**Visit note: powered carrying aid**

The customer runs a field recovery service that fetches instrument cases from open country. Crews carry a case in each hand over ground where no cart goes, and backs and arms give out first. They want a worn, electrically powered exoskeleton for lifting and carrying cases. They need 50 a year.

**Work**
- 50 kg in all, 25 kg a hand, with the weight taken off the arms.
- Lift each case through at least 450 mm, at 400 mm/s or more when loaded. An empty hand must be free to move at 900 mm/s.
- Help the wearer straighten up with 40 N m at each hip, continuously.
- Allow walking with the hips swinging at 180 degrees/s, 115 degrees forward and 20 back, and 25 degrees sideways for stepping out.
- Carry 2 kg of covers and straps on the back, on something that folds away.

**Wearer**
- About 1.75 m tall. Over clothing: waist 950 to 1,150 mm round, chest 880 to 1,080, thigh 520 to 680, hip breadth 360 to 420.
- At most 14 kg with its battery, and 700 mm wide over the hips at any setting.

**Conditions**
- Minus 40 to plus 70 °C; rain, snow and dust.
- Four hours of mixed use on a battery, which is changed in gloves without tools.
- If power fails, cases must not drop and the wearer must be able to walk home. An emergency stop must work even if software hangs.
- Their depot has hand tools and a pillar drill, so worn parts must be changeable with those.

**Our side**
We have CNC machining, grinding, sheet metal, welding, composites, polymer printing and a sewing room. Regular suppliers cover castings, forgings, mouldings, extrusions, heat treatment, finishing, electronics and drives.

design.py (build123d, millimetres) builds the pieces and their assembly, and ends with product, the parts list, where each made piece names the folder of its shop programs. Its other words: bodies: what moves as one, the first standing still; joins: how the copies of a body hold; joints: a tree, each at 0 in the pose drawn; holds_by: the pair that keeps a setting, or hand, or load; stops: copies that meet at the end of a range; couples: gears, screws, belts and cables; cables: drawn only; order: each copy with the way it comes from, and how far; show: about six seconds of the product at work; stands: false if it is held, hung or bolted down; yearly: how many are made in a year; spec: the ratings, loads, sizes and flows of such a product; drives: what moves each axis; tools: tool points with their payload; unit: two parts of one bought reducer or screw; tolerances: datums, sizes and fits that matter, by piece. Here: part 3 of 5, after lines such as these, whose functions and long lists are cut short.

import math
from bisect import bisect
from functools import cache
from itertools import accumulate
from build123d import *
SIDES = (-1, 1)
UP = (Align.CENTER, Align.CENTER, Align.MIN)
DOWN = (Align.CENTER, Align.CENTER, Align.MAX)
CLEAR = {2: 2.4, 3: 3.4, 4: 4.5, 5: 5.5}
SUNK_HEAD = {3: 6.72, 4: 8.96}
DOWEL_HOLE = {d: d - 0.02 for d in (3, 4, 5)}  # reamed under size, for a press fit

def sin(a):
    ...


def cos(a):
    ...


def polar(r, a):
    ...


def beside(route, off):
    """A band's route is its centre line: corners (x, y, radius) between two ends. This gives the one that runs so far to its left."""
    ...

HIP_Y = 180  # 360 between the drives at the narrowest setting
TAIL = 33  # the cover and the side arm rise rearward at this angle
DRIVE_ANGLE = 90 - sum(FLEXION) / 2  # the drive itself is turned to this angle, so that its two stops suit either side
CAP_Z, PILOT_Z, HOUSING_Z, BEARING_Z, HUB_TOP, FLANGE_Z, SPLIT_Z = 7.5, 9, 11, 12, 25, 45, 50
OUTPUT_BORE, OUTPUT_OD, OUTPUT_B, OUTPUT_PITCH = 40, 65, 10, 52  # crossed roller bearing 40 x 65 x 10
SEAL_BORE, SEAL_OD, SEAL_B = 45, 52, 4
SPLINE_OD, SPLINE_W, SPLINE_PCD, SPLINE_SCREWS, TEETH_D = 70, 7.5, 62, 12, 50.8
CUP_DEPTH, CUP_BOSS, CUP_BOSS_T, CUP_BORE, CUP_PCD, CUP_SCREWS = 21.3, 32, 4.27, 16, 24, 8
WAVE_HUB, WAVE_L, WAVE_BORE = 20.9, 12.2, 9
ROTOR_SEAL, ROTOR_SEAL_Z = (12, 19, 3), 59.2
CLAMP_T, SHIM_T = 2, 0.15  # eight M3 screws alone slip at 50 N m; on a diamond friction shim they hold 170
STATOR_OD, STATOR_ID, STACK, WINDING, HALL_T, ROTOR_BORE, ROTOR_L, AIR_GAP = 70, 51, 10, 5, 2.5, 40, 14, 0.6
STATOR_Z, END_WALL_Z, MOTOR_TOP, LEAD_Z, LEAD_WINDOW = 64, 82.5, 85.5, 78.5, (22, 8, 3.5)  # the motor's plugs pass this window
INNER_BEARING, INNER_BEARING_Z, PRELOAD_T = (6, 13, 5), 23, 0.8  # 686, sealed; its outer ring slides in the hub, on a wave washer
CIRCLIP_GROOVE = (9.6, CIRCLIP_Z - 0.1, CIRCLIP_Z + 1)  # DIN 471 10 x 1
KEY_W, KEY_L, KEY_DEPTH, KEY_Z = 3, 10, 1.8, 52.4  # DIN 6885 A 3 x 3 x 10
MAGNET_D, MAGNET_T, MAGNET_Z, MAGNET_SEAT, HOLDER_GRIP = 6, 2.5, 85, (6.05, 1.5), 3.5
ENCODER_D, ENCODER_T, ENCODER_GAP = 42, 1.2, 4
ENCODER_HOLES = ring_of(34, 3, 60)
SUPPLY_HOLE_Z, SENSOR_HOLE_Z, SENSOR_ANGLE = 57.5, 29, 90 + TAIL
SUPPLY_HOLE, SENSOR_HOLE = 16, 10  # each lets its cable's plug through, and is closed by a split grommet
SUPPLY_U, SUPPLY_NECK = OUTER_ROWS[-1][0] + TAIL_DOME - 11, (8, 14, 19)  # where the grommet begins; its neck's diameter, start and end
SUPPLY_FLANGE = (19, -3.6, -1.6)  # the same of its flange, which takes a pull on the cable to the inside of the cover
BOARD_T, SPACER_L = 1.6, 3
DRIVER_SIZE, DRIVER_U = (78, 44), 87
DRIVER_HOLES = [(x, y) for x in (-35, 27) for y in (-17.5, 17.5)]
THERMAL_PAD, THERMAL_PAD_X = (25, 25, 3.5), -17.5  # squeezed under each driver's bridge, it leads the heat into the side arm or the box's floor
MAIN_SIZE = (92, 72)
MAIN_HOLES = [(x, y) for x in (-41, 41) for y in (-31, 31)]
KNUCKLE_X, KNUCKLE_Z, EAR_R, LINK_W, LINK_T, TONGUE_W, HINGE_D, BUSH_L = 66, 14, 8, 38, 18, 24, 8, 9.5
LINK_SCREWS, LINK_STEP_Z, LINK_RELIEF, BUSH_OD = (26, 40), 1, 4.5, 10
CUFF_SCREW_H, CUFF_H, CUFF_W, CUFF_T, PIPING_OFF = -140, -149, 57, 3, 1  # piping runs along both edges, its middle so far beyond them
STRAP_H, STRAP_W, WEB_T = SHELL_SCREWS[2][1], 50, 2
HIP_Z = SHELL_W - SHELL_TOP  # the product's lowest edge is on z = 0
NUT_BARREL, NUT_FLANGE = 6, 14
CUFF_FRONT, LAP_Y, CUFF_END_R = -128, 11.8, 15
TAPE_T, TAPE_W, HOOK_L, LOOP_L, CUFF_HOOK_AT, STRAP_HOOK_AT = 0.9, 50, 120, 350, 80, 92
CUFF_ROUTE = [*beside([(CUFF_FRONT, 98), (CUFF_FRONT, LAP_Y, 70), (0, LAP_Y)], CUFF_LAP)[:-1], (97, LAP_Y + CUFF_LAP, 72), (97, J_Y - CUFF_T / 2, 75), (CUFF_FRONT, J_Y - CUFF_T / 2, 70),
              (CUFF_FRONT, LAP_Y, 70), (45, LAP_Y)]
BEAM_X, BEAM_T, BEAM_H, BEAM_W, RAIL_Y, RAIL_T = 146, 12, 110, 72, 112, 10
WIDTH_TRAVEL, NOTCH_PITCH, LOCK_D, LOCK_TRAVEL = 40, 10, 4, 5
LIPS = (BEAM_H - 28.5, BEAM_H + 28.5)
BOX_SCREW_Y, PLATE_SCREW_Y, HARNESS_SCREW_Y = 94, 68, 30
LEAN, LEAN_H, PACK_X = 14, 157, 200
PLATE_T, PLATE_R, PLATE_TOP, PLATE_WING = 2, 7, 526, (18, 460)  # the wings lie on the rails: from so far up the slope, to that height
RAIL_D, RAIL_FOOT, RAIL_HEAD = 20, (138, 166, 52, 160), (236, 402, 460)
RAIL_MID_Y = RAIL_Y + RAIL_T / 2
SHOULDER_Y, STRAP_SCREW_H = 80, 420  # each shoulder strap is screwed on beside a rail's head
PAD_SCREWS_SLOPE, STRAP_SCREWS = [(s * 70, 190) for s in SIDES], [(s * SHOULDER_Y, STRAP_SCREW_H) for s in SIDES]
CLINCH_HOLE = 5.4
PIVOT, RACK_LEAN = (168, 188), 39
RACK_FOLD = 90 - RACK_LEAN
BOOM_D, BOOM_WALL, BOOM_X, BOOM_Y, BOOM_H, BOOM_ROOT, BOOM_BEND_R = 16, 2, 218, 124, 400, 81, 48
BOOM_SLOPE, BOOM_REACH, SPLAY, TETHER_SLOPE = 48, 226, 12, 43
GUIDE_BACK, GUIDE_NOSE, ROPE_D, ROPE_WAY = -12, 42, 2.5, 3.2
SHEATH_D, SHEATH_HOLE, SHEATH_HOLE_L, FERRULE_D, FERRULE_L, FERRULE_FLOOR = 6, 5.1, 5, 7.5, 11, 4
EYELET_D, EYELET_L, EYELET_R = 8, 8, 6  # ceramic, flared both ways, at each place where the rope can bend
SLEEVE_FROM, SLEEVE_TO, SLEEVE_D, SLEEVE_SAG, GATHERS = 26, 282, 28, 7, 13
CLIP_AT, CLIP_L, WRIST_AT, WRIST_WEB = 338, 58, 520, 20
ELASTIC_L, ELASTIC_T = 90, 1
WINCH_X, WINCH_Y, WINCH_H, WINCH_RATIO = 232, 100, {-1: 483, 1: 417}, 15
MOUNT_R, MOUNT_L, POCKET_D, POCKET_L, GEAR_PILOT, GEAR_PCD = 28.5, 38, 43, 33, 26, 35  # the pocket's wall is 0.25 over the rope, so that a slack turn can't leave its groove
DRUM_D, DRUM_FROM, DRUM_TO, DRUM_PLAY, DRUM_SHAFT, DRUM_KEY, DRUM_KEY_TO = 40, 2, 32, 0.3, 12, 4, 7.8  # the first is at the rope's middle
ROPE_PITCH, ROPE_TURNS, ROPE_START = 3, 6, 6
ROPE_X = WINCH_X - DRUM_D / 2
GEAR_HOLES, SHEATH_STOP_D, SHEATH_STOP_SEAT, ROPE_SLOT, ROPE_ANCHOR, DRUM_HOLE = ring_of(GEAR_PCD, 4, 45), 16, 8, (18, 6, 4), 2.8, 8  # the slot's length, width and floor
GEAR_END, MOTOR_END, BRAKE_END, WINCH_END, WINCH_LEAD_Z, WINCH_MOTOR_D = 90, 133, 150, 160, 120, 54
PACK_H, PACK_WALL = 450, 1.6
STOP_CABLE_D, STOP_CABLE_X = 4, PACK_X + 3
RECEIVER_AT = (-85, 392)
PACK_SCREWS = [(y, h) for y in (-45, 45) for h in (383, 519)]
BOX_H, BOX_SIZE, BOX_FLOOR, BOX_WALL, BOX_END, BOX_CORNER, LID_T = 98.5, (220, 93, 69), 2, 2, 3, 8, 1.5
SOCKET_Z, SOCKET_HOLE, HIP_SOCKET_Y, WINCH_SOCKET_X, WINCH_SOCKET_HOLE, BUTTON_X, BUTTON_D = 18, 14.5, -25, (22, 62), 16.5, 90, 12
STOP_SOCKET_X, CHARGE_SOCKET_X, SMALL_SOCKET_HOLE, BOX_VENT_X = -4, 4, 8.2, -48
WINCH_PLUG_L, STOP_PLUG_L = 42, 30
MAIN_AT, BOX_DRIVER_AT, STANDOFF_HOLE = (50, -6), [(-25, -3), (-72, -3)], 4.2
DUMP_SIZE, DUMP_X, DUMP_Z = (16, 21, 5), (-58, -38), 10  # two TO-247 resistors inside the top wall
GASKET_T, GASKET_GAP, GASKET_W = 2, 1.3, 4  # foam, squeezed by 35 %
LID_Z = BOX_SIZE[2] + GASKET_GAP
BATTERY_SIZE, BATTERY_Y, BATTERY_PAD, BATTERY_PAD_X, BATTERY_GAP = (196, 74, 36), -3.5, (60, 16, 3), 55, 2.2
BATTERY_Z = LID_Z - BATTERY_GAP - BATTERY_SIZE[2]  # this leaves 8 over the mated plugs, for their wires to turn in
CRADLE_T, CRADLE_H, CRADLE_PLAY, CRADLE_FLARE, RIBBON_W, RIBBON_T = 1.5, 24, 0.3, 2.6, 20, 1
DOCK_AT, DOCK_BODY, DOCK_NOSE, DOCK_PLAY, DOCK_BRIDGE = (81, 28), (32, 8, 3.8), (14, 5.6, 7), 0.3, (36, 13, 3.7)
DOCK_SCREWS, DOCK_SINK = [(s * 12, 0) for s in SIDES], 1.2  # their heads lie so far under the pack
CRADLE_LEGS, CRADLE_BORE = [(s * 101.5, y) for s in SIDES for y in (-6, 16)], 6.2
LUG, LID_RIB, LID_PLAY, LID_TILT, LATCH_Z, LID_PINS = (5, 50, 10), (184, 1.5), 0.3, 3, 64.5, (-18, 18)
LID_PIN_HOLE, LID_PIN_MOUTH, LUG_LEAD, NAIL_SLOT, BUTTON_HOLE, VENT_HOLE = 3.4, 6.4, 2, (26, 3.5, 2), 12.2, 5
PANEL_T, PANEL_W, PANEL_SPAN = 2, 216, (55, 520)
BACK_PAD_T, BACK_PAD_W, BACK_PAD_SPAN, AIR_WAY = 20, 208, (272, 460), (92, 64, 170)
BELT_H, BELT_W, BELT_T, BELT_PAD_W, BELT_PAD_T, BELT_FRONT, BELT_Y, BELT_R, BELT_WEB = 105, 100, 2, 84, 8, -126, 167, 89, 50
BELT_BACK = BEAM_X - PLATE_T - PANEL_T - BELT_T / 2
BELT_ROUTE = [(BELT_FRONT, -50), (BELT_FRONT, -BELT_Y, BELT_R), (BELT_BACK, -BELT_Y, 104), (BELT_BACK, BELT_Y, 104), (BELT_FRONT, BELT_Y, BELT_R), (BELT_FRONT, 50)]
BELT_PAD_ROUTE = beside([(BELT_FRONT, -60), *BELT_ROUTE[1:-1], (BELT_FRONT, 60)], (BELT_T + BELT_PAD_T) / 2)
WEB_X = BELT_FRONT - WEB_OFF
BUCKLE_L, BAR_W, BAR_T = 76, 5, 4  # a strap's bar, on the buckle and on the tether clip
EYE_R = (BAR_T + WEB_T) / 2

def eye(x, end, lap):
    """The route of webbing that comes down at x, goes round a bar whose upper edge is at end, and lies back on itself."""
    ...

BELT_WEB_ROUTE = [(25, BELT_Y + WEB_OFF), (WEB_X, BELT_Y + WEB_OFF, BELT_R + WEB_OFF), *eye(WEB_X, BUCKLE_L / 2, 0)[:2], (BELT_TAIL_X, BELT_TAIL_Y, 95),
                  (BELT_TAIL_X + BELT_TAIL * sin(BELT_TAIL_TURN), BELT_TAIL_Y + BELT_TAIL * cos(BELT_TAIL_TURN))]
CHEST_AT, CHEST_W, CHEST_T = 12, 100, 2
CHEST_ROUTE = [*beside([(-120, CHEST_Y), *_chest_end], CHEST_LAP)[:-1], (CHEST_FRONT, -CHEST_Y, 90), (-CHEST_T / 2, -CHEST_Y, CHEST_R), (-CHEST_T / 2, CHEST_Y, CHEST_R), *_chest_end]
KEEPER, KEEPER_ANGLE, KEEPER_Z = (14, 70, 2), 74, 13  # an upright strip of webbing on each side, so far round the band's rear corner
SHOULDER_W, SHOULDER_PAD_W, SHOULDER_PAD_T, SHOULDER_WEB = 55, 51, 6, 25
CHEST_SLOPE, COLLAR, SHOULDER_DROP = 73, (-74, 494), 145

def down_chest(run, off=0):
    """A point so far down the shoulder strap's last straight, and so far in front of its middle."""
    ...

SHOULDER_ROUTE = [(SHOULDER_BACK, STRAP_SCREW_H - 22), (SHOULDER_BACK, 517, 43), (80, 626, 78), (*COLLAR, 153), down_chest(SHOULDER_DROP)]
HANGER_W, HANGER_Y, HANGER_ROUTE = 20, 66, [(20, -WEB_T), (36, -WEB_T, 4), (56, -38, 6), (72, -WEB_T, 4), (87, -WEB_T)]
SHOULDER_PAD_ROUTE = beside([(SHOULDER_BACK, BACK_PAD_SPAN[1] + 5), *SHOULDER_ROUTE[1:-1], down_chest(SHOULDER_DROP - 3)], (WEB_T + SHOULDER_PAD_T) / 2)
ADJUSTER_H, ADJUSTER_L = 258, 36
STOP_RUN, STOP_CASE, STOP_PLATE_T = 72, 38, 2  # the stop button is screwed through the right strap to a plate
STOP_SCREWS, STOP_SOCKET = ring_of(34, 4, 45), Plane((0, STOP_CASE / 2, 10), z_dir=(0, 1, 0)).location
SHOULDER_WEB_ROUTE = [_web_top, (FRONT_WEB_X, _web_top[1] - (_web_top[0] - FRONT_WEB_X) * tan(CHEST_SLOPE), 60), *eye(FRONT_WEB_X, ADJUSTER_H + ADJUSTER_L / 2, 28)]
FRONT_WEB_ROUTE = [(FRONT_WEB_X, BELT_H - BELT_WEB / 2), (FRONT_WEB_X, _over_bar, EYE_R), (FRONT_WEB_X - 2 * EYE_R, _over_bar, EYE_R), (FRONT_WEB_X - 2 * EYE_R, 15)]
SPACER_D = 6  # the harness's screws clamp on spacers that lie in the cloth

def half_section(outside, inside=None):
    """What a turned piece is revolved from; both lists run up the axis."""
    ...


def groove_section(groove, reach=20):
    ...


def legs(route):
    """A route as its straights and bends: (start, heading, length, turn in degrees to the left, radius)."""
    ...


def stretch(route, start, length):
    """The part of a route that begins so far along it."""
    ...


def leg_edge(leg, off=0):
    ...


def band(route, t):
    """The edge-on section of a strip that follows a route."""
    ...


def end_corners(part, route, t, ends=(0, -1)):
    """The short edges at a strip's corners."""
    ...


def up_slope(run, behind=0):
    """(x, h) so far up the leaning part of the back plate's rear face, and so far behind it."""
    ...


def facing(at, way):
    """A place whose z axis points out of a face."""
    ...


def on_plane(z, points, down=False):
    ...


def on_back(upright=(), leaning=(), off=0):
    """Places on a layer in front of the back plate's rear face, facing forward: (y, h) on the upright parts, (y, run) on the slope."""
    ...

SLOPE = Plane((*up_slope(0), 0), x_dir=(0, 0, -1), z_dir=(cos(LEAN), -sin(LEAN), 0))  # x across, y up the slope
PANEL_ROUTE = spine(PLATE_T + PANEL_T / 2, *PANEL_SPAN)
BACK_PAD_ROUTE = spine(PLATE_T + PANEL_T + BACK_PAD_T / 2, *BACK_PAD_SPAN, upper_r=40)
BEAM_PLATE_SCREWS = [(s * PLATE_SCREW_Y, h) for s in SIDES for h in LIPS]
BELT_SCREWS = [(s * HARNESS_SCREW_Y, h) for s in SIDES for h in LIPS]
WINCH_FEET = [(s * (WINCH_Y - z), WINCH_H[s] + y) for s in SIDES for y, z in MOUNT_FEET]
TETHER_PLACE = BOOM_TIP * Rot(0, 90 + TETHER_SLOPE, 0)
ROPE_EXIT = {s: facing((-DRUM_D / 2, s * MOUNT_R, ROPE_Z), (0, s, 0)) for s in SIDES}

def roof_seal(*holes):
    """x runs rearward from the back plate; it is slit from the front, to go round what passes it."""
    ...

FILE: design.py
def make_roof_seal_left():
    return roof_seal((ROPE_X, SHEATH_STOP_D))


def make_roof_seal_right():
    return roof_seal((ROPE_X, FERRULE_D), (STOP_CABLE_X, STOP_CABLE_D))


# ======== Lumbar box
BOX_BOARDS = [Pos(MAIN_AT), *[Pos(q) * Rot(0, 0, -90) for q in BOX_DRIVER_AT]]
BOX_BOARD_HOLES = [tuple((place * Pos(q)).position)[:2] for place, holes in zip(BOX_BOARDS, (MAIN_HOLES, DRIVER_HOLES, DRIVER_HOLES)) for q in holes]
BOX_SCREWS = [(s * BOX_SCREW_Y, h - BOX_H) for s in SIDES for h in LIPS]
HIP_SOCKETS = [facing((s * BOX_SIZE[0] / 2, HIP_SOCKET_Y, SOCKET_Z), (s, 0, 0)) for s in SIDES]
WINCH_SOCKETS = [facing((x, BOX_SIZE[1] / 2, SOCKET_Z), (0, 1, 0)) for x in WINCH_SOCKET_X]
BUTTON = facing((BUTTON_X, BOX_SIZE[1] / 2, SOCKET_Z), (0, 1, 0))
STOP_INLET = facing((STOP_SOCKET_X, BOX_SIZE[1] / 2, SOCKET_Z), (0, 1, 0))
CHARGE_INLET, BOX_VENT = (facing((x, -BOX_SIZE[1] / 2, SOCKET_Z), (0, -1, 0)) for x in (CHARGE_SOCKET_X, BOX_VENT_X))
DUMP_SCREWS = [Plane((x, BOX_SIZE[1] / 2, DUMP_Z), x_dir=(1, 0, 0), z_dir=(0, 1, 0)).location for x in DUMP_X]
LATCH = facing((BOX_SIZE[0] / 2, 0, LATCH_Z), (1, 0, 0))
BOX_INSIDE = BOX_SIZE[0] / 2 - BOX_END


def make_box():
    length, high, deep = BOX_SIZE
    with BuildPart() as p:
        with BuildSketch():
            RectangleRounded(length, high, 1.5)
        extrude(amount=deep)
        with BuildSketch(Plane.XY.offset(BOX_FLOOR)):
            RectangleRounded(2 * BOX_INSIDE, high - 2 * BOX_WALL, BOX_CORNER)
        extrude(amount=deep, mode=Mode.SUBTRACT)
        with Locations(on_plane(BOX_FLOOR, BOX_SCREWS)):
            Hole(CLEAR[4] / 2, BOX_FLOOR)
        with Locations(on_plane(BOX_FLOOR, BOX_BOARD_HOLES + CRADLE_LEGS)):
            Hole(STANDOFF_HOLE / 2, BOX_FLOOR)
        for places, d in ((HIP_SOCKETS, SOCKET_HOLE), (WINCH_SOCKETS, WINCH_SOCKET_HOLE), ([STOP_INLET, CHARGE_INLET], SMALL_SOCKET_HOLE)):
            with Locations(places):
                Hole(d / 2, BOX_END + 0.5)
        with Locations(DUMP_SCREWS):
            CounterSinkHole(CLEAR[3] / 2, SUNK_HEAD[3] / 2, BOX_END, counter_sink_angle=90)
        with Locations(BUTTON):
            Hole(BUTTON_HOLE / 2, BOX_END)
        with Locations([facing((-length / 2, y, LATCH_Z), (-1, 0, 0)) for y in LID_PINS]):
            Hole(DOWEL_HOLE[3] / 2, BOX_END)
        with Locations(LATCH):
            Hole(CLEAR[4] / 2, BOX_END)
        with Locations(BOX_VENT):
            Hole(VENT_HOLE / 2, BOX_END)
    return p.part


def make_lid():
    """Its left lug is hooked on two pins; it is pressed down, and a thumb screw goes into its right lug. z = 0 is its underside."""
    left, right, latch = LID_PLAY - BOX_INSIDE, BOX_INSIDE, LATCH_Z - LID_Z
    with BuildPart() as p:
        with BuildSketch():
            RectangleRounded(*BOX_SIZE[:2], 1.5)
        extrude(amount=LID_T)
        with BuildSketch():
            with Locations((left + LUG[0] / 2, 0), (right - LUG[0] / 2, 0)):
                RectangleRounded(*LUG[:2], 1.5)
            with Locations([(0, s * (BOX_SIZE[1] / 2 - GASKET_W - LID_RIB[1] / 2)) for s in SIDES]):
                Rectangle(*LID_RIB)
        extrude(amount=-LUG[2])
        with Locations(Location((right, 0, -LUG[2]), (0, 45, 0))):
            Box(LUG_LEAD / sin(45), LUG[1], LUG_LEAD / sin(45), mode=Mode.SUBTRACT)  # the lug's lead-in
        with BuildSketch(Plane.XY.offset(LID_T)):
            with Locations((right - LUG[0] / 2, 0)):
                SlotOverall(*NAIL_SLOT[:2], rotation=90)  # for a thumbnail
        extrude(amount=-NAIL_SLOT[2], mode=Mode.SUBTRACT)
        with Locations([facing((left, y, latch + (LID_PIN_HOLE - 3) / 2), (-1, 0, 0)) for y in LID_PINS]):  # the gasket holds these against the pins
            CounterSinkHole(LID_PIN_HOLE / 2, LID_PIN_MOUTH / 2, LUG[0], counter_sink_angle=90)
        with Locations(facing((right, 0, latch), (1, 0, 0))):
            Hole(2, LUG[0])
    return p.part


def make_lid_gasket():
    with BuildPart() as p:
        with BuildSketch():
            RectangleRounded(*BOX_SIZE[:2], 1.5)
            RectangleRounded(2 * BOX_INSIDE, BOX_SIZE[1] - 2 * GASKET_W, BOX_CORNER, mode=Mode.SUBTRACT)
        extrude(amount=GASKET_T)
    return p.part

def make_battery_cradle():
    length, high, wall = BATTERY_SIZE[0] + 2 * CRADLE_PLAY, BATTERY_SIZE[1] + 2 * CRADLE_PLAY, CRADLE_FLARE + 0.7
    middle, top = Pos(0, BATTERY_Y), BATTERY_Z - CRADLE_T + CRADLE_H
    with BuildPart() as p:
        with BuildSketch(Plane.XY.offset(BATTERY_Z - CRADLE_T)):
            with Locations(middle):
                RectangleRounded(length + 2 * wall, high + 2 * wall, 4.5 + wall)
        extrude(amount=CRADLE_H)
        with Locations(on_plane(BOX_FLOOR, CRADLE_LEGS)):
            Cylinder(4.8, top - BOX_FLOOR, align=UP)
        with BuildSketch(Plane.XY.offset(BATTERY_Z)):
            with Locations(middle):
                RectangleRounded(length, high, 4.5)
        extrude(amount=CRADLE_H, mode=Mode.SUBTRACT)
        for z, flare in ((top - 8, 0), (top, CRADLE_FLARE)):  # the mouth leads the pack in
            with BuildSketch(Plane.XY.offset(z)):
                with Locations(middle):
                    RectangleRounded(length + 2 * flare, high + 2 * flare, 4.5 + flare)
        loft(mode=Mode.SUBTRACT)
        with BuildSketch():
            with Locations(middle):
                RectangleRounded(length - 20, high, 4.5)  # the boards' plugs stand in this
                Rectangle(RIBBON_W + 4, high + 2 * RIBBON_T + 0.4)
        extrude(amount=top, mode=Mode.SUBTRACT)
        with BuildSketch(Plane.XZ):
            with Locations([(s * 50, BATTERY_Z + 7.5) for s in SIDES]):
                SlotOverall(64, 10)
        extrude(amount=BOX_SIZE[1], both=True, mode=Mode.SUBTRACT)
        with Locations((*DOCK_AT, BATTERY_Z)):
            Box(*DOCK_BRIDGE, align=DOWN)
            Box(*(v + 2 * DOCK_PLAY for v in DOCK_NOSE), align=DOWN, mode=Mode.SUBTRACT)
            with Locations(on_plane(-DOCK_SINK, DOCK_SCREWS)):
                CounterSinkHole(CLEAR[3] / 2, SUNK_HEAD[3] / 2, DOCK_BRIDGE[2], counter_sink_angle=90)
        with Locations(on_plane(top, CRADLE_LEGS)):
            CounterBoreHole(CLEAR[3] / 2, CRADLE_BORE / 2, top - BOX_FLOOR - 2 * SPACER_L)
        with Locations(on_plane(BATTERY_Z, [(math.copysign(abs(x) - CRADLE_BORE / 2, x), y) for x, y in CRADLE_LEGS])):
            Box(CRADLE_BORE, CRADLE_BORE, CRADLE_H, align=UP, mode=Mode.SUBTRACT)  # beside the pack the screws' bores are open
        with Locations(on_plane(BOX_FLOOR, CRADLE_LEGS, down=True)):
            Hole(STANDOFF_HOLE / 2 + 0.2, SPACER_L + 0.1)
    return p.part


# The ribbon goes round the pack and is sewn to itself; its tail is the grip
_ribbon_y, _ribbon_z = (BATTERY_SIZE[1] + RIBBON_T) / 2, BATTERY_SIZE[2] + RIBBON_T / 2
RIBBON_ROUTE = [(-30, _ribbon_z), (_ribbon_y, _ribbon_z, 2), (_ribbon_y, -RIBBON_T / 2, 2), (-_ribbon_y, -RIBBON_T / 2, 2), (-_ribbon_y, _ribbon_z + RIBBON_T + 0.04, 3), (34, _ribbon_z + RIBBON_T + 0.04)]


def make_battery_ribbon():
    return strip(RIBBON_ROUTE, RIBBON_T, RIBBON_W)


def make_battery_pad():
    with BuildPart() as p:
        with BuildSketch():
            RectangleRounded(*BATTERY_PAD[:2], 5)
        extrude(amount=BATTERY_PAD[2])
    return p.part


def bare_board(outline, holes, d, t):
    with BuildPart() as p:
        extrude(outline, t)
        with Locations(holes):
            Hole(d / 2)
    return p.part


def make_main_board():
    return bare_board(RectangleRounded(*MAIN_SIZE, 2), MAIN_HOLES, 3.2, BOARD_T)


def make_driver_board():
    return bare_board(RectangleRounded(*DRIVER_SIZE, 2), DRIVER_HOLES, 3.2, BOARD_T)


def make_encoder_board():
    return bare_board(Circle(ENCODER_D / 2), ENCODER_HOLES, 2.2, ENCODER_T)


# ======== Harness
def make_back_panel():
    front = PLATE_T + PANEL_T
    with BuildPart() as p:
        extrude(band(PANEL_ROUTE, PANEL_T), PANEL_W / 2, both=True)
        fillet(end_corners(p.part, PANEL_ROUTE, PANEL_T), 10)
        with BuildSketch(SLOPE):
            with Locations((0, AIR_WAY[2])):
                RectangleRounded(*AIR_WAY[:2], 10)  # air
        extrude(amount=-2 * front, mode=Mode.SUBTRACT)
        with Locations(on_back(BELT_SCREWS + STRAP_SCREWS, PAD_SCREWS_SLOPE, front)):
            Hole(SPACER_D / 2 + 0.1, PANEL_T)
        heads = BEAM_PLATE_SCREWS + WINCH_FEET + PACK_SCREWS  # room for the frame's screw heads and nuts
        with Locations(on_back([q for q in heads if q[1] < PANEL_SPAN[1] - 10], off=front)):
            Hole(4.3, PANEL_T)
        with BuildSketch(Plane.ZY.offset(-PACK_X)):
            with Locations([(-y, h + 4) for y, h in heads if h > PANEL_SPAN[1] - 10]):
                SlotOverall(16.6, 8.6, rotation=90)
        extrude(amount=front, mode=Mode.SUBTRACT)
    return p.part


def make_back_pad():
    with BuildPart() as p:
        extrude(band(BACK_PAD_ROUTE, BACK_PAD_T), BACK_PAD_W / 2, both=True)
        fillet(end_corners(p.part, BACK_PAD_ROUTE, BACK_PAD_T), 14)
        with Locations(on_back(STRAP_SCREWS, PAD_SCREWS_SLOPE, PLATE_T + PANEL_T + BACK_PAD_T)):
            Hole(10, BACK_PAD_T)
        with Locations(on_back([(y, h + 5) for y, h in PACK_SCREWS if h < BACK_PAD_SPAN[1]], off=PLATE_T + PANEL_T + BACK_PAD_T)):  # for the key, when the pack's cover comes off
            Hole(7.5, BACK_PAD_T)
        with BuildSketch(SLOPE):
            with Locations([(y, AIR_WAY[2]) for y in (-36, 0, 36)]):
                SlotOverall(AIR_WAY[1], 20, rotation=90)  # air ways
        extrude(amount=-2 * BACK_PAD_T, mode=Mode.SUBTRACT)
    return p.part


def strip(route, t, wide, corner=0, holes=(), d=0):
    with BuildPart() as p:
        extrude(band(route, t), wide / 2, both=True)
        if corner:
            fillet(end_corners(p.part, route, t), corner)
        if holes:
            with Locations(holes):
                Hole(d / 2, 2 * t)
    return p.part


BELT_HOLES = [facing((BELT_BACK + BELT_T / 2, y, h - BELT_H), (1, 0, 0)) for y, h in BELT_SCREWS]


def make_waist_belt():
    return strip(BELT_ROUTE, BELT_T, BELT_W, 25, BELT_HOLES, SPACER_D + 0.2)


def make_belt_pad():
    return strip(BELT_PAD_ROUTE, BELT_PAD_T, BELT_PAD_W, 16, BELT_HOLES, 14)


def make_belt_webbing():
    return strip(BELT_WEB_ROUTE, WEB_T, BELT_WEB)


def make_chest_band():
    """Its upper edge is square to the back plate and its lower one is level. It closes in front."""
    with BuildPart() as p:
        extrude(band(CHEST_ROUTE, CHEST_T), 2 * CHEST_W, both=True)
        split(bisect_by=Plane.XY.offset(CHEST_W / 2), keep=Keep.BOTTOM)
        split(bisect_by=Plane((0, 0, -CHEST_W / 2), z_dir=(-sin(LEAN), 0, cos(LEAN))))
    return p.part


def make_band_keeper():
    with BuildPart() as p:
        with BuildSketch():
            RectangleRounded(*KEEPER[:2], 2)
        extrude(amount=KEEPER[2])
    return p.part


ON_STRAP = Plane((*down_chest(STOP_RUN, WEB_T / 2), 0), x_dir=(0, 0, 1), z_dir=(-sin(CHEST_SLOPE), cos(CHEST_SLOPE), 0)).location


def make_shoulder_strap():
    """Both straps have the stop button's holes, so that it can be worn on either."""
    with BuildPart() as p:
        add(strip(SHOULDER_ROUTE, WEB_T, SHOULDER_W, 14, [ON_STRAP * Pos(q) for q in STOP_SCREWS], CLEAR[3]))
        with Locations(on_back([(0, STRAP_SCREW_H)], off=PLATE_T + PANEL_T + WEB_T)):
            Hole(SPACER_D / 2 + 0.1, WEB_T)
    return p.part


def make_stop_plate():
    with BuildPart() as p:
        with BuildSketch():
            RectangleRounded(STOP_CASE, STOP_CASE, 8)
        extrude(amount=STOP_PLATE_T)
        with Locations(on_plane(0, STOP_SCREWS, down=True)):
            CounterSinkHole(CLEAR[3] / 2, SUNK_HEAD[3] / 2, counter_sink_angle=90)
    return p.part


def make_shoulder_pad():
    return strip(SHOULDER_PAD_ROUTE, SHOULDER_PAD_T, SHOULDER_PAD_W, 12)


def make_hanging_loop():
    return strip(HANGER_ROUTE, WEB_T, HANGER_W)


def make_shoulder_webbing():
    return strip(SHOULDER_WEB_ROUTE, WEB_T, SHOULDER_WEB)


def make_front_webbing():
    return strip(FRONT_WEB_ROUTE, WEB_T, SHOULDER_WEB)


WRIST_ROUTE = [(EYE_R, WRIST_AT - 18), *eye(EYE_R, CLIP_AT + CLIP_L, 45)]


def make_wrist_strap():
    return strip(WRIST_ROUTE, WEB_T, WRIST_WEB)


# ======== Bought parts
HEX_KEY = {2: 1.5, 3: 2.5, 4: 3, 5: 4}


def socket_screw(outline, key, deep):
    with BuildPart() as p:
        revolve(half_section(outline), Axis.Z)
        with BuildSketch(Plane.XY.offset(outline[-1][1])):
            RegularPolygon(key / 2, 6, major_radius=False)
        extrude(amount=-deep, mode=Mode.SUBTRACT)
    return p.part


@cache
def make_cap_screw(m, length):  # ISO 4762
    head = {2: 3.8, 3: 5.5, 4: 7, 5: 8.5}[m]
    return socket_screw([(m / 2, -length, 0.1 * m), (m / 2, 0), (head / 2, 0), (head / 2, m, 0.08 * m)], HEX_KEY[m], 0.55 * m)


@cache
def make_button_screw(m, length):  # ISO 7380
    r, k = 0.95 * m, 0.55 * m
    return socket_screw([(m / 2, -length, 0.1 * m), (m / 2, 0), (r, 0), (r, 0.15 * k), (0.9 * r, 0.4 * k), (0.7 * r, 0.75 * k), (0.42 * r, k)], {3: 2, 4: 2.5, 5: 3}[m], 0.35 * m)


@cache
def make_pan_screw(m, length):  # ISO 7045
    with BuildPart() as p:
        revolve(half_section([(m / 2, -length, 0.1 * m), (m / 2, 0), (m, 0), (m, 0.8 * m, 0.35 * m)]), Axis.Z)
        with Locations([Location((0, 0, 0.8 * m), (0, 0, a)) for a in (0, 90)]):
            Box(m, 0.2 * m, m, mode=Mode.SUBTRACT)
    return p.part


@cache
def make_sunk_screw(m, length):  # ISO 10642
    r = SUNK_HEAD[m] / 2
    return socket_screw([(m / 2, -length, 0.1 * m), (m / 2, m / 2 - r), (r, 0)], {3: 2, 4: 2.5}[m], 0.4 * m)


@cache
def make_shoulder_screw():  # ISO 7379, 6 x 20, M5
    return socket_screw([(2.5, -9.5, 0.5), (2.5, -2.4), (1.93, -2.4), (1.93, 0), (3, 0), (3, 20), (5, 20), (5, 24.5, 0.4)], 3, 2.4)


@cache
def make_lock_nut():  # ISO 7040 M5
    with BuildPart() as p:
        with BuildSketch():
            RegularPolygon(4, 6, major_radius=False)
        extrude(amount=4.7)
        revolve(half_section([(3.75, 4.7), (3.75, 6.2, 0.55)]), Axis.Z)
        Hole(2.5)
    return p.part


def make_preload_washer():
    """Three waves, at its working height."""
    sheet, wave = 0.2, (PRELOAD_T - 0.2) / 2
    edges = [Edge.make_spline([(*polar(d / 2, a), wave + wave * cos(3 * a)) for a in range(0, 360, 10)], periodic=True) for d in (10, 12.6)]
    with BuildPart() as p:
        extrude(Face.make_surface_from_curves(*edges), sheet, dir=(0, 0, 1))
    return p.part


def make_friction_shim():
    with BuildPart() as p:
        add(make_ring(CUP_BORE + 0.2, CUP_BOSS, SHIM_T))
        with PolarLocations(CUP_PCD / 2, CUP_SCREWS):
            Hole(1.75)
    return p.part


@cache
def turned(*outside, bore=0):
    with BuildPart() as p:
        revolve(half_section(list(outside), [(bore / 2, outside[0][1]), (bore / 2, outside[-1][1])]), Axis.Z)
    return p.part


def make_ring(bore, od, t):
    return turned((od / 2, 0), (od / 2, t), bore=bore)


def make_dowel(d, length):  # ISO 2338 and ISO 8734
    return turned((d / 2, 0, 0.1 * d), (d / 2, length, 0.1 * d))


def ball_track(size, play):
    """Where a ball bearing's rings meet. The balls are drawn as one ridge on the inner ring."""
    r, ball, middle = size[0] / 2 + 0.16 * (size[1] - size[0]) + play, 0.1 * (size[1] - size[0]), size[2] / 2
    return [(r, 0), (r, middle - ball), (r + ball, middle), (r, middle + ball), (r, size[2])]


def make_inner_ring(size):
    with BuildPart() as p:
        revolve(half_section(ball_track(size, 0), [(size[0] / 2, z, 0.2) for z in (0, size[2])]), Axis.Z)
    return p.part


def make_outer_ring(size):
    with BuildPart() as p:
        revolve(half_section([(size[1] / 2, z, 0.3) for z in (0, size[2])], ball_track(size, 0.05)), Axis.Z)
    return p.part


@cache
def make_e_clip(groove, od, t):  # DIN 6799
    with BuildPart() as p:
        with BuildSketch():
            Circle(od / 2)
            Circle(groove / 2, mode=Mode.SUBTRACT)
            Rectangle(od, 0.84 * groove, align=(Align.MIN, Align.CENTER), mode=Mode.SUBTRACT)
        extrude(amount=t)
    return p.part


def make_circlip():  # DIN 471 10 x 1
    inner, back, lug, wide, gap = CIRCLIP_GROOVE[0] / 2, 1.8, 3.3, 3, 2.4
    with BuildPart() as p:
        with BuildSketch():
            with Locations((0, 0.2 * back)):
                Circle(inner + 0.8 * back)
            Rectangle(gap + 2 * wide, inner + lug, align=(Align.CENTER, Align.MAX))
            Circle(inner + lug, mode=Mode.INTERSECT)
            Circle(inner, mode=Mode.SUBTRACT)
            Rectangle(gap, inner + 2 * lug, align=(Align.CENTER, Align.MAX), mode=Mode.SUBTRACT)
            with Locations([(s * (gap + wide) / 2, -6) for s in SIDES]):
                Circle(0.75, mode=Mode.SUBTRACT)
        extrude(amount=1)
    return p.part


@cache
def make_panel_nut(m, flats, t):
    with BuildPart() as p:
        with BuildSketch():
            RegularPolygon(flats / 2, 6, major_radius=False)
            Circle(m / 2, mode=Mode.SUBTRACT)
        extrude(amount=-t)
    return p.part


def make_sleeve_nut(grip, flange):
    return turned((flange / 2, -1.2), (flange / 2, 0), (NUT_BARREL / 2, 0), (NUT_BARREL / 2, grip - 0.4), bore=4)


def make_insert():  # M3 x 4, heat-set
    return turned((2, -4), (2, 0), bore=3)


def make_clinch_nut():  # M4
    return turned((CLINCH_HOLE / 2, -0.9), (CLINCH_HOLE / 2, 0), (3.95, 0), (3.95, 2), bore=4)


def make_standoff():  # M3 x 5, self-clinching; the head that sinks into the sheet isn't drawn
    return make_ring(3, STANDOFF_HOLE, BOX_FLOOR + SPACER_L)


def make_nut():  # ISO 4032 M3
    with BuildPart() as p:
        with BuildSketch():
            RegularPolygon(5.5 / 2, 6, major_radius=False)
            Circle(1.5, mode=Mode.SUBTRACT)
        extrude(amount=2.4)
    return p.part


def make_joint_magnet():
    return turned((MAGNET_D / 2, 0, 0.2), (MAGNET_D / 2, MAGNET_T, 0.2))


def make_eyelet():
    mouth = ROPE_WAY / 2 + EYELET_R - math.sqrt(EYELET_R ** 2 - EYELET_L ** 2 / 4)
    with BuildPart() as p:
        with BuildSketch(Plane.XZ):
            with BuildLine():
                Polyline((mouth, 0), (EYELET_D / 2 - 0.02, 0), (EYELET_D / 2 - 0.02, EYELET_L), (mouth, EYELET_L))
                ThreePointArc((mouth, EYELET_L), (ROPE_WAY / 2, EYELET_L / 2), (mouth, 0))
            make_face()
        revolve(axis=Axis.Z)
    return p.part


def make_sheath_ferrule():
    """z = 0 is the mouth of its seat."""
    stem = SHEATH_HOLE / 2 - 0.05
    with BuildPart() as p:
        add(turned((stem, 0.5 - SHEATH_HOLE_L, 0.3), (stem, 0), (3.4, 0), (3.4, 1), (stem, 1), (stem, 3), (FERRULE_D / 2, 3), (FERRULE_D / 2, FERRULE_L, 0.3), bore=ROPE_WAY))
        with Locations((0, 0, FERRULE_L)):
            Hole(SHEATH_D / 2, FERRULE_L - FERRULE_FLOOR)
    return p.part


def make_sheath_nut():
    with BuildPart() as p:
        with BuildSketch(Plane.XY.offset(-4.5)):
            RegularPolygon(5, 6, major_radius=False)
        extrude(amount=7)
        with Locations(on_plane(-4.5, [(0, 0)], down=True)):
            CounterBoreHole(2.6, 4, 5.5)
    return p.part


def make_wrist_elastic():
    with BuildPart() as p:
        Box(ELASTIC_T, WRIST_WEB, ELASTIC_L, align=(Align.MIN, Align.CENTER, Align.MIN))
    return p.part


def make_loop_tape(route, t, length=LOOP_L, wide=TAPE_W):
    return strip(beside(stretch(route, 0, length), -(t + TAPE_T) / 2), TAPE_T, wide)


def make_hook_tape(route, t, start, length=HOOK_L, wide=TAPE_W):
    return strip(beside(stretch(route, start, length), -(t + 3 * TAPE_T) / 2), TAPE_T, wide)


def make_cuff_piping():
    route = stretch(CUFF_ROUTE, 0, sum(leg[2] for leg in legs(CUFF_ROUTE)) - CUFF_END_R)
    edge = Wire([leg_edge(leg) for leg in legs(route)])
    with BuildPart() as p:
        with BuildSketch(Plane(edge @ 0, z_dir=edge % 0)):
            Circle(CUFF_T / 2)
        sweep(path=edge)
    return p.part


def make_dump_resistor():  # TO-247; z = 0 is its cooled face
    wide, long, thick = DUMP_SIZE
    with BuildPart() as p:
        with Locations((0, 6)):
            Box(wide, long, thick, align=(Align.CENTER, Align.MAX, Align.MAX))
        with Locations([(s * 5, 6 - long, -thick / 2) for s in SIDES]):
            Box(1.5, 4, 0.6, align=(Align.CENTER, Align.MAX, Align.CENTER))
        Hole(1.8)
    return p.part


def make_thermal_pad():
    with BuildPart() as p:
        Box(*THERMAL_PAD, align=UP)
    return p.part


def make_spring_pin():  # ISO 8752
    with BuildPart() as p:
        add(turned((1.5, -BOOM_D / 2, 0.3), (1.5, BOOM_D / 2, 0.3), bore=1.8))
        Box(2, 0.4, BOOM_D, align=(Align.MIN, Align.CENTER, Align.CENTER), mode=Mode.SUBTRACT)
    return p.part


def make_grommet(cable, hole, length):
    return turned((hole / 2 + 0.15, 0, 0.4), (hole / 2 + 0.15, 0.8 * length), (cable / 2 + 0.5, length), bore=cable)


def make_supply_grommet():
    (d, start, end), (rim, back, front), fit = SUPPLY_NECK, SUPPLY_FLANGE, SUPPLY_HOLE / 2 + 0.15
    return turned((rim / 2, back, 0.4), (rim / 2, front, 0.4), (fit, front), (fit, start - 3), (d / 2, start), (d / 2, end), bore=6)


def make_hinge_bush():
    return turned((BUSH_OD / 2, 1 - BUSH_L, 0.3), (BUSH_OD / 2, 0), (7.5, 0), (7.5, 1), bore=HINGE_D)


def make_key():
    with BuildPart() as p:
        with BuildSketch():
            SlotOverall(KEY_L, KEY_W)
        extrude(amount=KEY_W)
    return p.part


def make_circular_spline():
    with BuildPart() as p:
        revolve(half_section([(SPLINE_OD / 2, 0, 0.7), (SPLINE_OD / 2, SPLINE_W, 0.7)]), Axis.Z)
        Hole(0.501 * TEETH_D)  # the fine teeth are drawn as smooth faces
        with PolarLocations(SPLINE_PCD / 2, SPLINE_SCREWS):
            Hole(1.75)
    return p.part


def make_flexspline():
    r, t, low, b = 0.4965 * TEETH_D, 0.012 * TEETH_D, -CUP_DEPTH, CUP_BOSS / 2
    with BuildPart() as p:
        revolve(half_section([(b, low), (b, low + t / 2), (r - 4 * t, low + t / 2), (r - t / 2, low + 4 * t), (r - t / 2, -t), (r, 0), (r, SPLINE_W)],
                             [(CUP_BORE / 2, low), (CUP_BORE / 2, low + CUP_BOSS_T), (b, low + CUP_BOSS_T), (b, low + 1.5 * t), (r - 4.5 * t, low + 1.5 * t), (r - 1.5 * t, low + 4.5 * t), (r - 1.5 * t, SPLINE_W)]), Axis.Z)
        with PolarLocations(CUP_PCD / 2, CUP_SCREWS):
            Hole(1.75)
    return p.part


def make_wave_generator():
    ball, track = 0.07 * TEETH_D, 0.41 * TEETH_D
    with BuildPart() as p:
        Cylinder(0.475 * TEETH_D, SPLINE_W - 0.3, align=UP)
        revolve(groove_section((2 * track - 0.8 * ball, SPLINE_W / 2, SPLINE_W), 0.8 * ball), Axis.Z, mode=Mode.SUBTRACT)
        with Locations((0, 0, SPLINE_W / 2)):
            with PolarLocations(track, 23):
                Sphere(ball / 2)
        Cylinder(WAVE_HUB / 2, WAVE_L, align=UP)
        Hole(WAVE_BORE / 2)
        Box(KEY_W, WAVE_BORE / 2 + 1.4, 3 * WAVE_L, align=(Align.CENTER, Align.MIN, Align.CENTER), mode=Mode.SUBTRACT)
    return p.part


def make_stator_stack():
    with BuildPart() as p:
        add(make_ring(STATOR_ID, STATOR_OD, STACK))
        with PolarLocations(STATOR_ID / 2, 18):
            Box(2.4, 1.2, STACK, align=UP, mode=Mode.SUBTRACT)
    return p.part


def make_stator_windings():
    outer, inner = STATOR_OD / 2 - 2, STATOR_ID / 2 + 1.3
    with BuildPart() as p:
        revolve(half_section([(outer, -WINDING, 1.5), (outer, 0)], [(inner, -WINDING, 1.5), (inner, 0)]), Axis.Z)
        with Locations((0, 0, -WINDING)):
            with PolarLocations((outer + inner) / 2, 18, 10):
                Box(outer - inner + 2, 1, 1.5 * WINDING, mode=Mode.SUBTRACT)
        mirror(about=Plane.XY.offset(STACK / 2))
        with Locations((0, 0, STACK + WINDING)):
            add(make_ring(2 * inner, 2 * outer, HALL_T))  # the Hall sensors' board
    return p.part


def make_rotor_magnets():
    outer = STATOR_ID / 2 - AIR_GAP
    with BuildPart() as p:
        add(make_ring(ROTOR_BORE, 2 * outer, ROTOR_L))
        with PolarLocations(outer, 20):
            Box(5, 0.5, ROTOR_L, align=UP, mode=Mode.SUBTRACT)
    return p.part


def make_output_ring(outer):
    """The crossed rollers are drawn as one ridge on the inner ring, which runs in a V of the outer one."""
    r, h, c = OUTPUT_PITCH / 2, 2.69, OUTPUT_B / 2
    track = [(r + 0.25, 0), (r + 0.25, c - h), (r + 0.25 + h, c), (r + 0.25, c + h), (r + 0.25, OUTPUT_B)]
    ridge = [(r - 0.25, 0), (r - 0.25, c - h), (r, c - h), (r + h, c), (r, c + h), (r - 0.25, c + h), (r - 0.25, OUTPUT_B)]
    fit = [((OUTPUT_OD if outer else OUTPUT_BORE) / 2, z, 0.5) for z in (0, OUTPUT_B)]
    with BuildPart() as p:
        revolve(half_section(fit, track) if outer else half_section(ridge, fit), Axis.Z)
    return p.part


def make_output_seal():
    with BuildPart() as p:
        revolve(half_section([(SEAL_OD / 2, 0), (SEAL_OD / 2, SEAL_B)], [(23, 0), (23, 2), (SEAL_BORE / 2, 3), (23.4, SEAL_B), (23.8, 1.2), (25, 1.2), (25, SEAL_B)]), Axis.Z)
    return p.part


def make_rotor_seal():
    """Its lip faces the grease."""
    r, rim, wide = ROTOR_SEAL[0] / 2, ROTOR_SEAL[1] / 2, ROTOR_SEAL[2]
    with BuildPart() as p:
        revolve(half_section([(rim, 0), (rim, wide)], [(rim - 1, 0), (rim - 1, wide - 1), (r + 1.3, wide - 1), (r + 0.8, 0.2), (r, 1), (r + 0.5, wide - 1), (r + 0.5, wide)]), Axis.Z)
    return p.part


def make_winch_gear_case():
    with BuildPart() as p:
        revolve(half_section([(GEAR_PILOT / 2 - 0.02, MOUNT_L - 2, 0.3), (GEAR_PILOT / 2 - 0.02, MOUNT_L), (21, MOUNT_L, 0.5), (21, GEAR_END)],
                             [(7.53, MOUNT_L - 2), (7.53, 52), (18, 52), (18, GEAR_END - 4), (4.03, GEAR_END - 4), (4.03, GEAR_END)]), Axis.Z)
        with Locations(on_plane(MOUNT_L, GEAR_HOLES, down=True)):
            Hole(1.5, 7)
    return p.part


def make_winch_gear_output():
    """Shaft 12 f7, key and planet carrier; the teeth aren't drawn."""
    with BuildPart() as p:
        revolve(half_section([(DRUM_SHAFT / 2 - 0.012, DRUM_FROM - 5, 0.5), (DRUM_SHAFT / 2 - 0.012, DRUM_TO), (7.5, DRUM_TO), (7.5, 52.2), (16, 52.2), (16, 70)]), Axis.Z)
        with Locations((0, 0, 70)):
            with PolarLocations(11, 3):
                Cylinder(6.5, 12, align=UP)
        with BuildSketch(Plane.YZ):
            with Locations((0, (DRUM_FROM + DRUM_TO) / 2)):
                SlotOverall(20, DRUM_KEY, rotation=90)
        extrude(amount=DRUM_KEY_TO - 0.3)
    return p.part


def make_winch_rotor():
    """Sun pinion, magnets, brake disc and encoder magnet on one shaft."""
    return turned((4, 70.5), (4, GEAR_END + 5), (15, GEAR_END + 5), (15, MOTOR_END - 7), (4, MOTOR_END - 7), (4, MOTOR_END + 0.2), (16.5, MOTOR_END + 0.2), (16.5, MOTOR_END + 4), (4, MOTOR_END + 4), (4, WINCH_END - 5))


def make_winch_stator():
    with BuildPart() as p:
        revolve(half_section([(WINCH_MOTOR_D / 2, GEAR_END, 2), (WINCH_MOTOR_D / 2, MOTOR_END, 2)], [(4.03, GEAR_END), (4.03, GEAR_END + 4), (15.5, GEAR_END + 4), (15.5, MOTOR_END - 6), (4.03, MOTOR_END - 6), (4.03, MOTOR_END)]), Axis.Z)
    return p.part


def make_winch_brake():
    with BuildPart() as p:
        revolve(half_section([(WINCH_MOTOR_D / 2, MOTOR_END), (WINCH_MOTOR_D / 2, BRAKE_END, 0.5)], [(17.5, MOTOR_END), (17.5, MOTOR_END + 4.2), (5, MOTOR_END + 4.2), (5, BRAKE_END)]), Axis.Z)
    return p.part


def make_winch_encoder():
    with BuildPart() as p:
        revolve(half_section([(15, BRAKE_END), (15, WINCH_END, 1.5)], [(12, BRAKE_END), (12, WINCH_END - 4), (0, WINCH_END - 4), (0, WINCH_END)]), Axis.Z)
    return p.part


def make_rope_turns(side):
    with BuildPart() as p:
        with BuildLine():
            lay = Helix(ROPE_PITCH, ROPE_TURNS * ROPE_PITCH, DRUM_D / 2, (0, 0, ROPE_START), lefthand=side > 0).rotate(Axis.Z, 180)
        with BuildSketch(Plane(lay @ 0, z_dir=lay % 0)):
            Circle(ROPE_D / 2)
        sweep(path=lay, is_frenet=True)
    return p.part


def make_lock_body():
    with BuildPart() as p:
        with BuildSketch():
            RegularPolygon(4, 6, major_radius=False, rotation=30)
        extrude(amount=4)
        Cylinder(3, 11, align=DOWN)
        Hole(LOCK_D / 2 + 0.02)
        with Locations((0, 0, -8)):
            Cylinder(2.45, 2 + LOCK_TRAVEL, align=UP, mode=Mode.SUBTRACT)  # the spring's room
    return p.part


def make_lock_pin():
    return turned((LOCK_D / 2, -16, 0.4), (LOCK_D / 2, -8), (2.4, -8), (2.4, -6), (LOCK_D / 2, -6), (LOCK_D / 2, 4), (4, 4), (4, 9), (6, 11), (6, 15, 1))


def make_socket():  # M12 circular connector, IEC 61076-2-111
    with BuildPart() as p:
        revolve(half_section([(7, -12, 0.5), (7, 0), (9, 0), (9, 3, 0.5), (7.2, 3), (7.2, 7)]), Axis.Z)
        with Locations((0, 0, 7)):
            Hole(6, 8)
    return p.part


def make_plug_ring():
    return turned((6, 0, 0.4), (6, 7), (8, 7, 0.5), (8, 19, 0.5), bore=9)


def make_plug_body():
    return turned((4.5, 0), (4.5, 19), (7, 19), (7, 31), (4.6, 38))


def make_winch_socket():  # M17 hybrid connector
    with BuildPart() as p:
        revolve(half_section([(8, -14, 0.5), (8, 0), (10.5, 0), (10.5, 3, 0.5), (9.5, 3), (9.5, 8)]), Axis.Z)
        with Locations((0, 0, 8)):
            Hole(8.5, 7)
    return p.part


def make_winch_plug_ring():
    return turned((8.5, 1, 0.4), (8.5, 8), (9.5, 8, 0.5), (9.5, 20, 0.5), bore=14)


def make_winch_plug_body():
    return turned((7, 1), (7, 20), (8.5, 20), (8.5, 35), (5, WINCH_PLUG_L))


def small_socket_nose():
    """The threaded cup of an M8 circular connector, IEC 61076-2-104."""
    Cylinder(5, 8, align=UP)
    with Locations((0, 0, 8)):
        Hole(4, 6)


@cache
def make_small_socket():
    with BuildPart() as p:
        add(turned((4, -10, 0.3), (4, 0), (5.5, 0), (5.5, 1.5, 0.3)))
        small_socket_nose()
    return p.part


@cache
def make_stop_plug():
    return turned((4, 2.5, 0.3), (4, 8), (5, 8, 0.3), (5, 16, 0.3), (4.5, 16), (4.5, 24), (2.8, STOP_PLUG_L))


def make_charge_cap():
    return turned((4, 2.5, 0.3), (4, 8), (5.5, 8, 0.3), (5.5, 11, 0.5))


def make_power_button():
    return turned((BUTTON_D / 2, -15, 0.5), (BUTTON_D / 2, 0), (7, 0), (7, 1.5, 0.6), (4.5, 1.5), (4.5, 2))


def make_thumb_screw():
    with BuildPart() as p:
        add(turned((2, -10, 0.4), (2, 0), (7, 0, 0.4), (7, 4, 0.4)))
        with PolarLocations(7.2, 18):
            Cylinder(0.7, 4, align=UP, mode=Mode.SUBTRACT)
    return p.part


def make_battery():
    """Twenty 18650 cells in two nested layers, and their protection board with its socket, in shrink wrap."""
    length, high, thick = BATTERY_SIZE
    with BuildPart() as p:
        with BuildSketch():
            RectangleRounded(length, high, 4.5)
        extrude(amount=thick)
        with Locations([(18.6 * (k + s / 4), 0, thick * (s > 0)) for k in range(-4, 5) for s in SIDES]):
            Box(2, high, 2, rotation=(0, 45, 0), mode=Mode.SUBTRACT)
        with Locations((DOCK_AT[0], DOCK_AT[1] - BATTERY_Y)):
            Box(*DOCK_NOSE[:2], DOCK_NOSE[2] + DOCK_PLAY, align=UP, mode=Mode.SUBTRACT)
    return p.part

def make_battery_connector():
    """z = 0 is the pack's underside. The blades in its nose aren't drawn."""
    with BuildPart() as p:
        with Locations((0, 0, -DOCK_BRIDGE[2])):
            Box(*DOCK_BODY, align=DOWN)
            Box(*DOCK_NOSE[:2], DOCK_BRIDGE[2] + DOCK_NOSE[2], align=UP)
        chamfer(p.edges().group_by(Axis.Z)[-1], 1)
        with Locations(DOCK_SCREWS):
            Hole(1.5)
    return p.part


def make_buckle(half):
    """Closed; the webbing runs along x. half is -1 for the socket and 1 for the plug.
    The webbing is pulled round the bars to set the belt; the ladder bars that nip it and the prongs aren't drawn."""
    wide, thick = BELT_WEB + 10, 10
    with BuildPart() as p:
        with BuildSketch():
            RectangleRounded(BUCKLE_L, wide, 4)
            with Locations((half * (BUCKLE_L / 2 - BAR_W - 2.5), 0)):
                Rectangle(5, BELT_WEB + 0.6, mode=Mode.SUBTRACT)
            with Locations([(-6, s * (wide / 2 + 6)) for s in SIDES]):
                Circle(13, mode=Mode.SUBTRACT)
        extrude(amount=thick / 2, both=True)
        split(bisect_by=Plane.YZ.offset(12), keep=Keep.TOP if half > 0 else Keep.BOTTOM)
        with Locations([(half * BUCKLE_L / 2, 0, s * (BAR_T + thick) / 2) for s in SIDES]):
            Box(2 * BAR_W + 2, BELT_WEB + 2, thick, mode=Mode.SUBTRACT)
    return p.part


def make_strap_adjuster():
    """A ladder lock: the fixed eye's bar, the bar that the running strap goes round, and the tab that nips its tail."""
    with BuildPart() as p:
        with BuildSketch(Plane.XY.offset(-BAR_T / 2)):
            RectangleRounded(ADJUSTER_L, SHOULDER_WEB + 8, 3)
        extrude(amount=BAR_T + WEB_T + 3)
        Box(ADJUSTER_L, SHOULDER_WEB + 1, 20, mode=Mode.SUBTRACT)
        with Locations((0, 0), ((ADJUSTER_L - BAR_W) / 2, 0)):
            Box(BAR_W, SHOULDER_WEB + 1, BAR_T)
        with Locations((-ADJUSTER_L / 2, 0, BAR_T / 2 + WEB_T)):
            Box(9, SHOULDER_WEB + 1, 3, align=(Align.MIN, Align.CENTER, Align.MIN))
    return p.part


def make_stop_case():
    with BuildPart() as p:
        with BuildSketch():
            RectangleRounded(STOP_CASE, STOP_CASE, 8)
        extrude(amount=26)
        fillet(p.edges().group_by(Axis.Z)[-1], 3)
        with Locations((0, 0, 26)):
            Hole(8, 6)
        with Locations((0, 0, 20)):
            Cylinder(9.5, 2, align=UP, mode=Mode.SUBTRACT)
        with Locations(on_plane(0, STOP_SCREWS, down=True)):
            Hole(1.5, 7)
        with Locations(STOP_SOCKET):
            small_socket_nose()
    return p.part


def make_stop_head():
    return turned((9.5, 20), (9.5, 22), (8, 22), (8, 32), (15, 32), (15, 37), (12, 40), (6, 41.5))


def make_pod(length, wide, thick):
    with BuildPart() as p:
        with BuildSketch():
            RectangleRounded(length, wide, wide / 4)
        extrude(amount=thick)
        fillet(p.edges().group_by(Axis.Z)[-1], min(thick, wide / 2) / 3)
    return p.part


def make_sleeve():
    """It hangs on the rope, which runs under its taped top; the gathers show below."""
    first, last, r = SLEEVE_FROM + 44, SLEEVE_TO - 30, SLEEVE_D / 2
    step = (last - first) / GATHERS
    with BuildPart() as p:
        with BuildSketch(Plane.XZ.shift_origin((SLEEVE_SAG, 0, 0))):
            with BuildLine():
                Polyline((r - 2.5, first), (r, first - 6), (r, GUIDE_NOSE + 4), (0, GUIDE_NOSE + 4), (0, last + 12), (r, last + 12), (r, last + 4), (r - 2.5, last))
                for k in range(GATHERS):
                    ThreePointArc((r - 2.5, first + k * step), (r, first + (k + 0.5) * step), (r - 2.5, first + (k + 1) * step))
            make_face()
        revolve(axis=Axis((SLEEVE_SAG, 0, 0), (0, 0, 1)))
        for end, shoulder, neck in ((GUIDE_NOSE - 4, GUIDE_NOSE + 4, 9), (SLEEVE_TO, last + 12, 6)):
            with BuildSketch(Plane.XY.offset(end)):
                Circle(neck)
            with BuildSketch(Plane((SLEEVE_SAG, 0, shoulder))):
                Circle(r)
            loft()
        with BuildSketch(Plane.XZ.shift_origin((SLEEVE_SAG, 0, 0))):  # the tape, and the two tabs that close it
            with Locations((1.5 - r, (first + last) / 2)):
                Rectangle(5, last - first + 20)
            with Locations((-1.5 - r, first - 8), (-1.5 - r, last - 2)):
                RectangleRounded(10, 28, 3)
        extrude(amount=6, both=True)
        with Locations((0, 0, SLEEVE_FROM)):
            Cylinder(9, GUIDE_NOSE - 4 - SLEEVE_FROM, align=UP)
        revolve(half_section([(5.85, SLEEVE_FROM), (5.85, GUIDE_NOSE + 2), (2.5, GUIDE_NOSE + 6), (2.5, SLEEVE_TO)]), Axis.Z, mode=Mode.SUBTRACT)  # its neck is drawn tight by the tie
    return p.part


def make_clip():
    """The rope is knotted inside its barrel; the wrist strap goes round the bar at its end. Its two halves part at a pull on the release; they are drawn as one."""
    with BuildPart() as p:
        add(turned((2.5, 0), (5.5, 8), (5.5, CLIP_L - 20)))
        with BuildSketch(Plane.YZ):
            with Locations((0, CLIP_L - 12)):
                RectangleRounded(WRIST_WEB + 8, 24, 5)
            with Locations((0, CLIP_L - BAR_W)):
                Rectangle(WRIST_WEB + 2, 5, align=(Align.CENTER, Align.MAX), mode=Mode.SUBTRACT)
        extrude(amount=BAR_T / 2, both=True)
    return p.part


FIST = Pos(0, 0, WRIST_AT) * Rot(0, -90 - TETHER_SLOPE, 0) * Pos(0, 0, -29) * Rot(0, 6, 0)


def fist(wall):
    with BuildPart() as p:
        for x, thick, high in ((-14 - wall, 54, 64), (8, 48, 58), (32, 42, 72), (58, 38, 88), (82, 32, 88), (98 - wall, 22, 80)):
            with BuildSketch(Plane.YZ.offset(x)):
                Ellipse(thick / 2 - wall, high / 2 - wall)
        loft()
        for z, reach in ((29, 22), (9.7, 24), (-9.7, 22), (-29, 18)):
            with BuildSketch(Plane((86, 0, z), x_dir=(0, 1, 0), z_dir=(1, 0, 0))):
                Circle(9.2 - wall)
            revolve(axis=Axis((86, reach, z), (0, 0, 1)), revolution_arc=165)
            with Locations((86 + reach * sin(165), reach * (1 - cos(165)), z)):
                Sphere(9.4 - wall)
        with Locations(facing((30, 4, 18), (3, 2, 2))):
            Cylinder(11 - wall, 56, align=UP)
            with Locations((0, 0, 56)):
                Sphere(11.2 - wall)
    return p.part.moved(FIST)


@cache
def make_glove_right():
    """Closed round a case's handle, with the load tab on its cuff."""
    with BuildPart() as p:
        add(fist(0))
        with Locations((EYE_R - WEB_T, 0, WRIST_AT + 5)):
            Box(WEB_T, WRIST_WEB, 55, align=DOWN)
        add(fist(WEB_T), mode=Mode.SUBTRACT)
    return p.part


def make_glove_left():
    with BuildPart() as p:
        add(mirror(make_glove_right(), Plane.XZ, mode=Mode.PRIVATE))
    return p.part


# ======== Places in the product
WORN = Pos(0, 0, HIP_Z)
FRAME = WORN * Plane.XZ.location
BEAM = WORN * Plane((BEAM_X, 0, BEAM_H), x_dir=(0, 1, 0), z_dir=(1, 0, 0)).location
BOX = BEAM * Pos(0, BOX_H - BEAM_H, BEAM_T)
PACK = BEAM * Pos(0, PACK_H - BEAM_H, PACK_X - BEAM_X)
RACK = FRAME * Pos(PIVOT) * Rot(0, 0, RACK_FOLD)
CHEST = WORN * Pos(up_slope(CHEST_AT + CHEST_W / 2, -PLATE_T - PANEL_T)[0], 0, up_slope(CHEST_AT + CHEST_W / 2, -PLATE_T - PANEL_T)[1]) * Rot(0, LEAN, 0)
BUCKLE = WORN * Plane((WEB_X - EYE_R, 0, BELT_H), x_dir=(0, 1, 0), z_dir=(-1, 0, 0)).location
REAR_SLOPE = Plane(Vector(SHOULDER_ROUTE[1][:2]), x_dir=Vector(SHOULDER_ROUTE[2][:2]) - Vector(SHOULDER_ROUTE[1][:2]), z_dir=(0, 0, 1)).location
STOP = FRAME * Pos(0, 0, -SHOULDER_Y) * ON_STRAP
HIP, DRIVE = ({s: WORN * Plane((0, s * HIP_Y, 0), x_dir=(cos(a), 0, sin(a)), z_dir=(0, s, 0)).location for s in SIDES} for a in (TAIL, DRIVE_ANGLE))
LEG = {s: WORN * Plane((0, s * HIP_Y, 0), x_dir=(0, 0, -1), z_dir=(0, s, 0)).location for s in SIDES}
LINK = {s: LEG[s] * Pos(KNUCKLE_X, 0, KNUCKLE_Z) for s in SIDES}
WINCH = {s: WORN * Plane((WINCH_X, s * WINCH_Y, WINCH_H[s]), x_dir=(1, 0, 0), z_dir=(0, -s, 0)).location for s in SIDES}
BOOM = {s: WORN * Pos(BOOM_X, s * BOOM_Y, BOOM_H) * Rot(0, 0, 180 - s * SPLAY) for s in SIDES}
TETHER = {s: BOOM[s] * TETHER_PLACE for s in SIDES}
DRIVER = {s: HIP[s] * Pos(DRIVER_U, 0, FLANGE_Z + SPACER_L) for s in SIDES}
ENCODER = {s: DRIVE[s] * Pos(0, 0, MOTOR_TOP + ENCODER_GAP + ENCODER_T) * Rot(180, 0, 0) for s in SIDES}
BOXED = [BOX * Pos(0, 0, BOX_FLOOR + SPACER_L) * place for place in BOX_BOARDS]
LOCK = {s: WORN * facing((RAIL_FOOT[1], s * RAIL_MID_Y, BEAM_H), (1, 0, 0)) for s in SIDES}
POD = {s: WORN * Plane((CUFF_FRONT - CUFF_T / 2, s * 97, CUFF_H), x_dir=(0, 0, 1), z_dir=(-1, 0, 0)).location for s in SIDES}
GAUGE = {s: LINK[s] * Plane((30, s * LINK_W / 2, 0), x_dir=(1, 0, 0), z_dir=(0, s, 0)).location for s in SIDES}
SOCKETS = [BOX * place for place in HIP_SOCKETS + WINCH_SOCKETS]
STOP_PLUGS = [BOX * STOP_INLET, STOP * STOP_SOCKET]
CELLS = BOX * Pos(0, BATTERY_Y, BATTERY_Z)
DOCK = BOX * Pos(*DOCK_AT, BATTERY_Z)
RECEIVER = PACK * Pos(RECEIVER_AT[0], RECEIVER_AT[1] - PACK_H)
TAIL_END = {s: HIP[s] * facing((SUPPLY_U, 0, SUPPLY_HOLE_Z), (1, 0, 0)) for s in SIDES}
THROAT = {s: WINCH[s] * ROPE_EXIT[s] for s in SIDES}
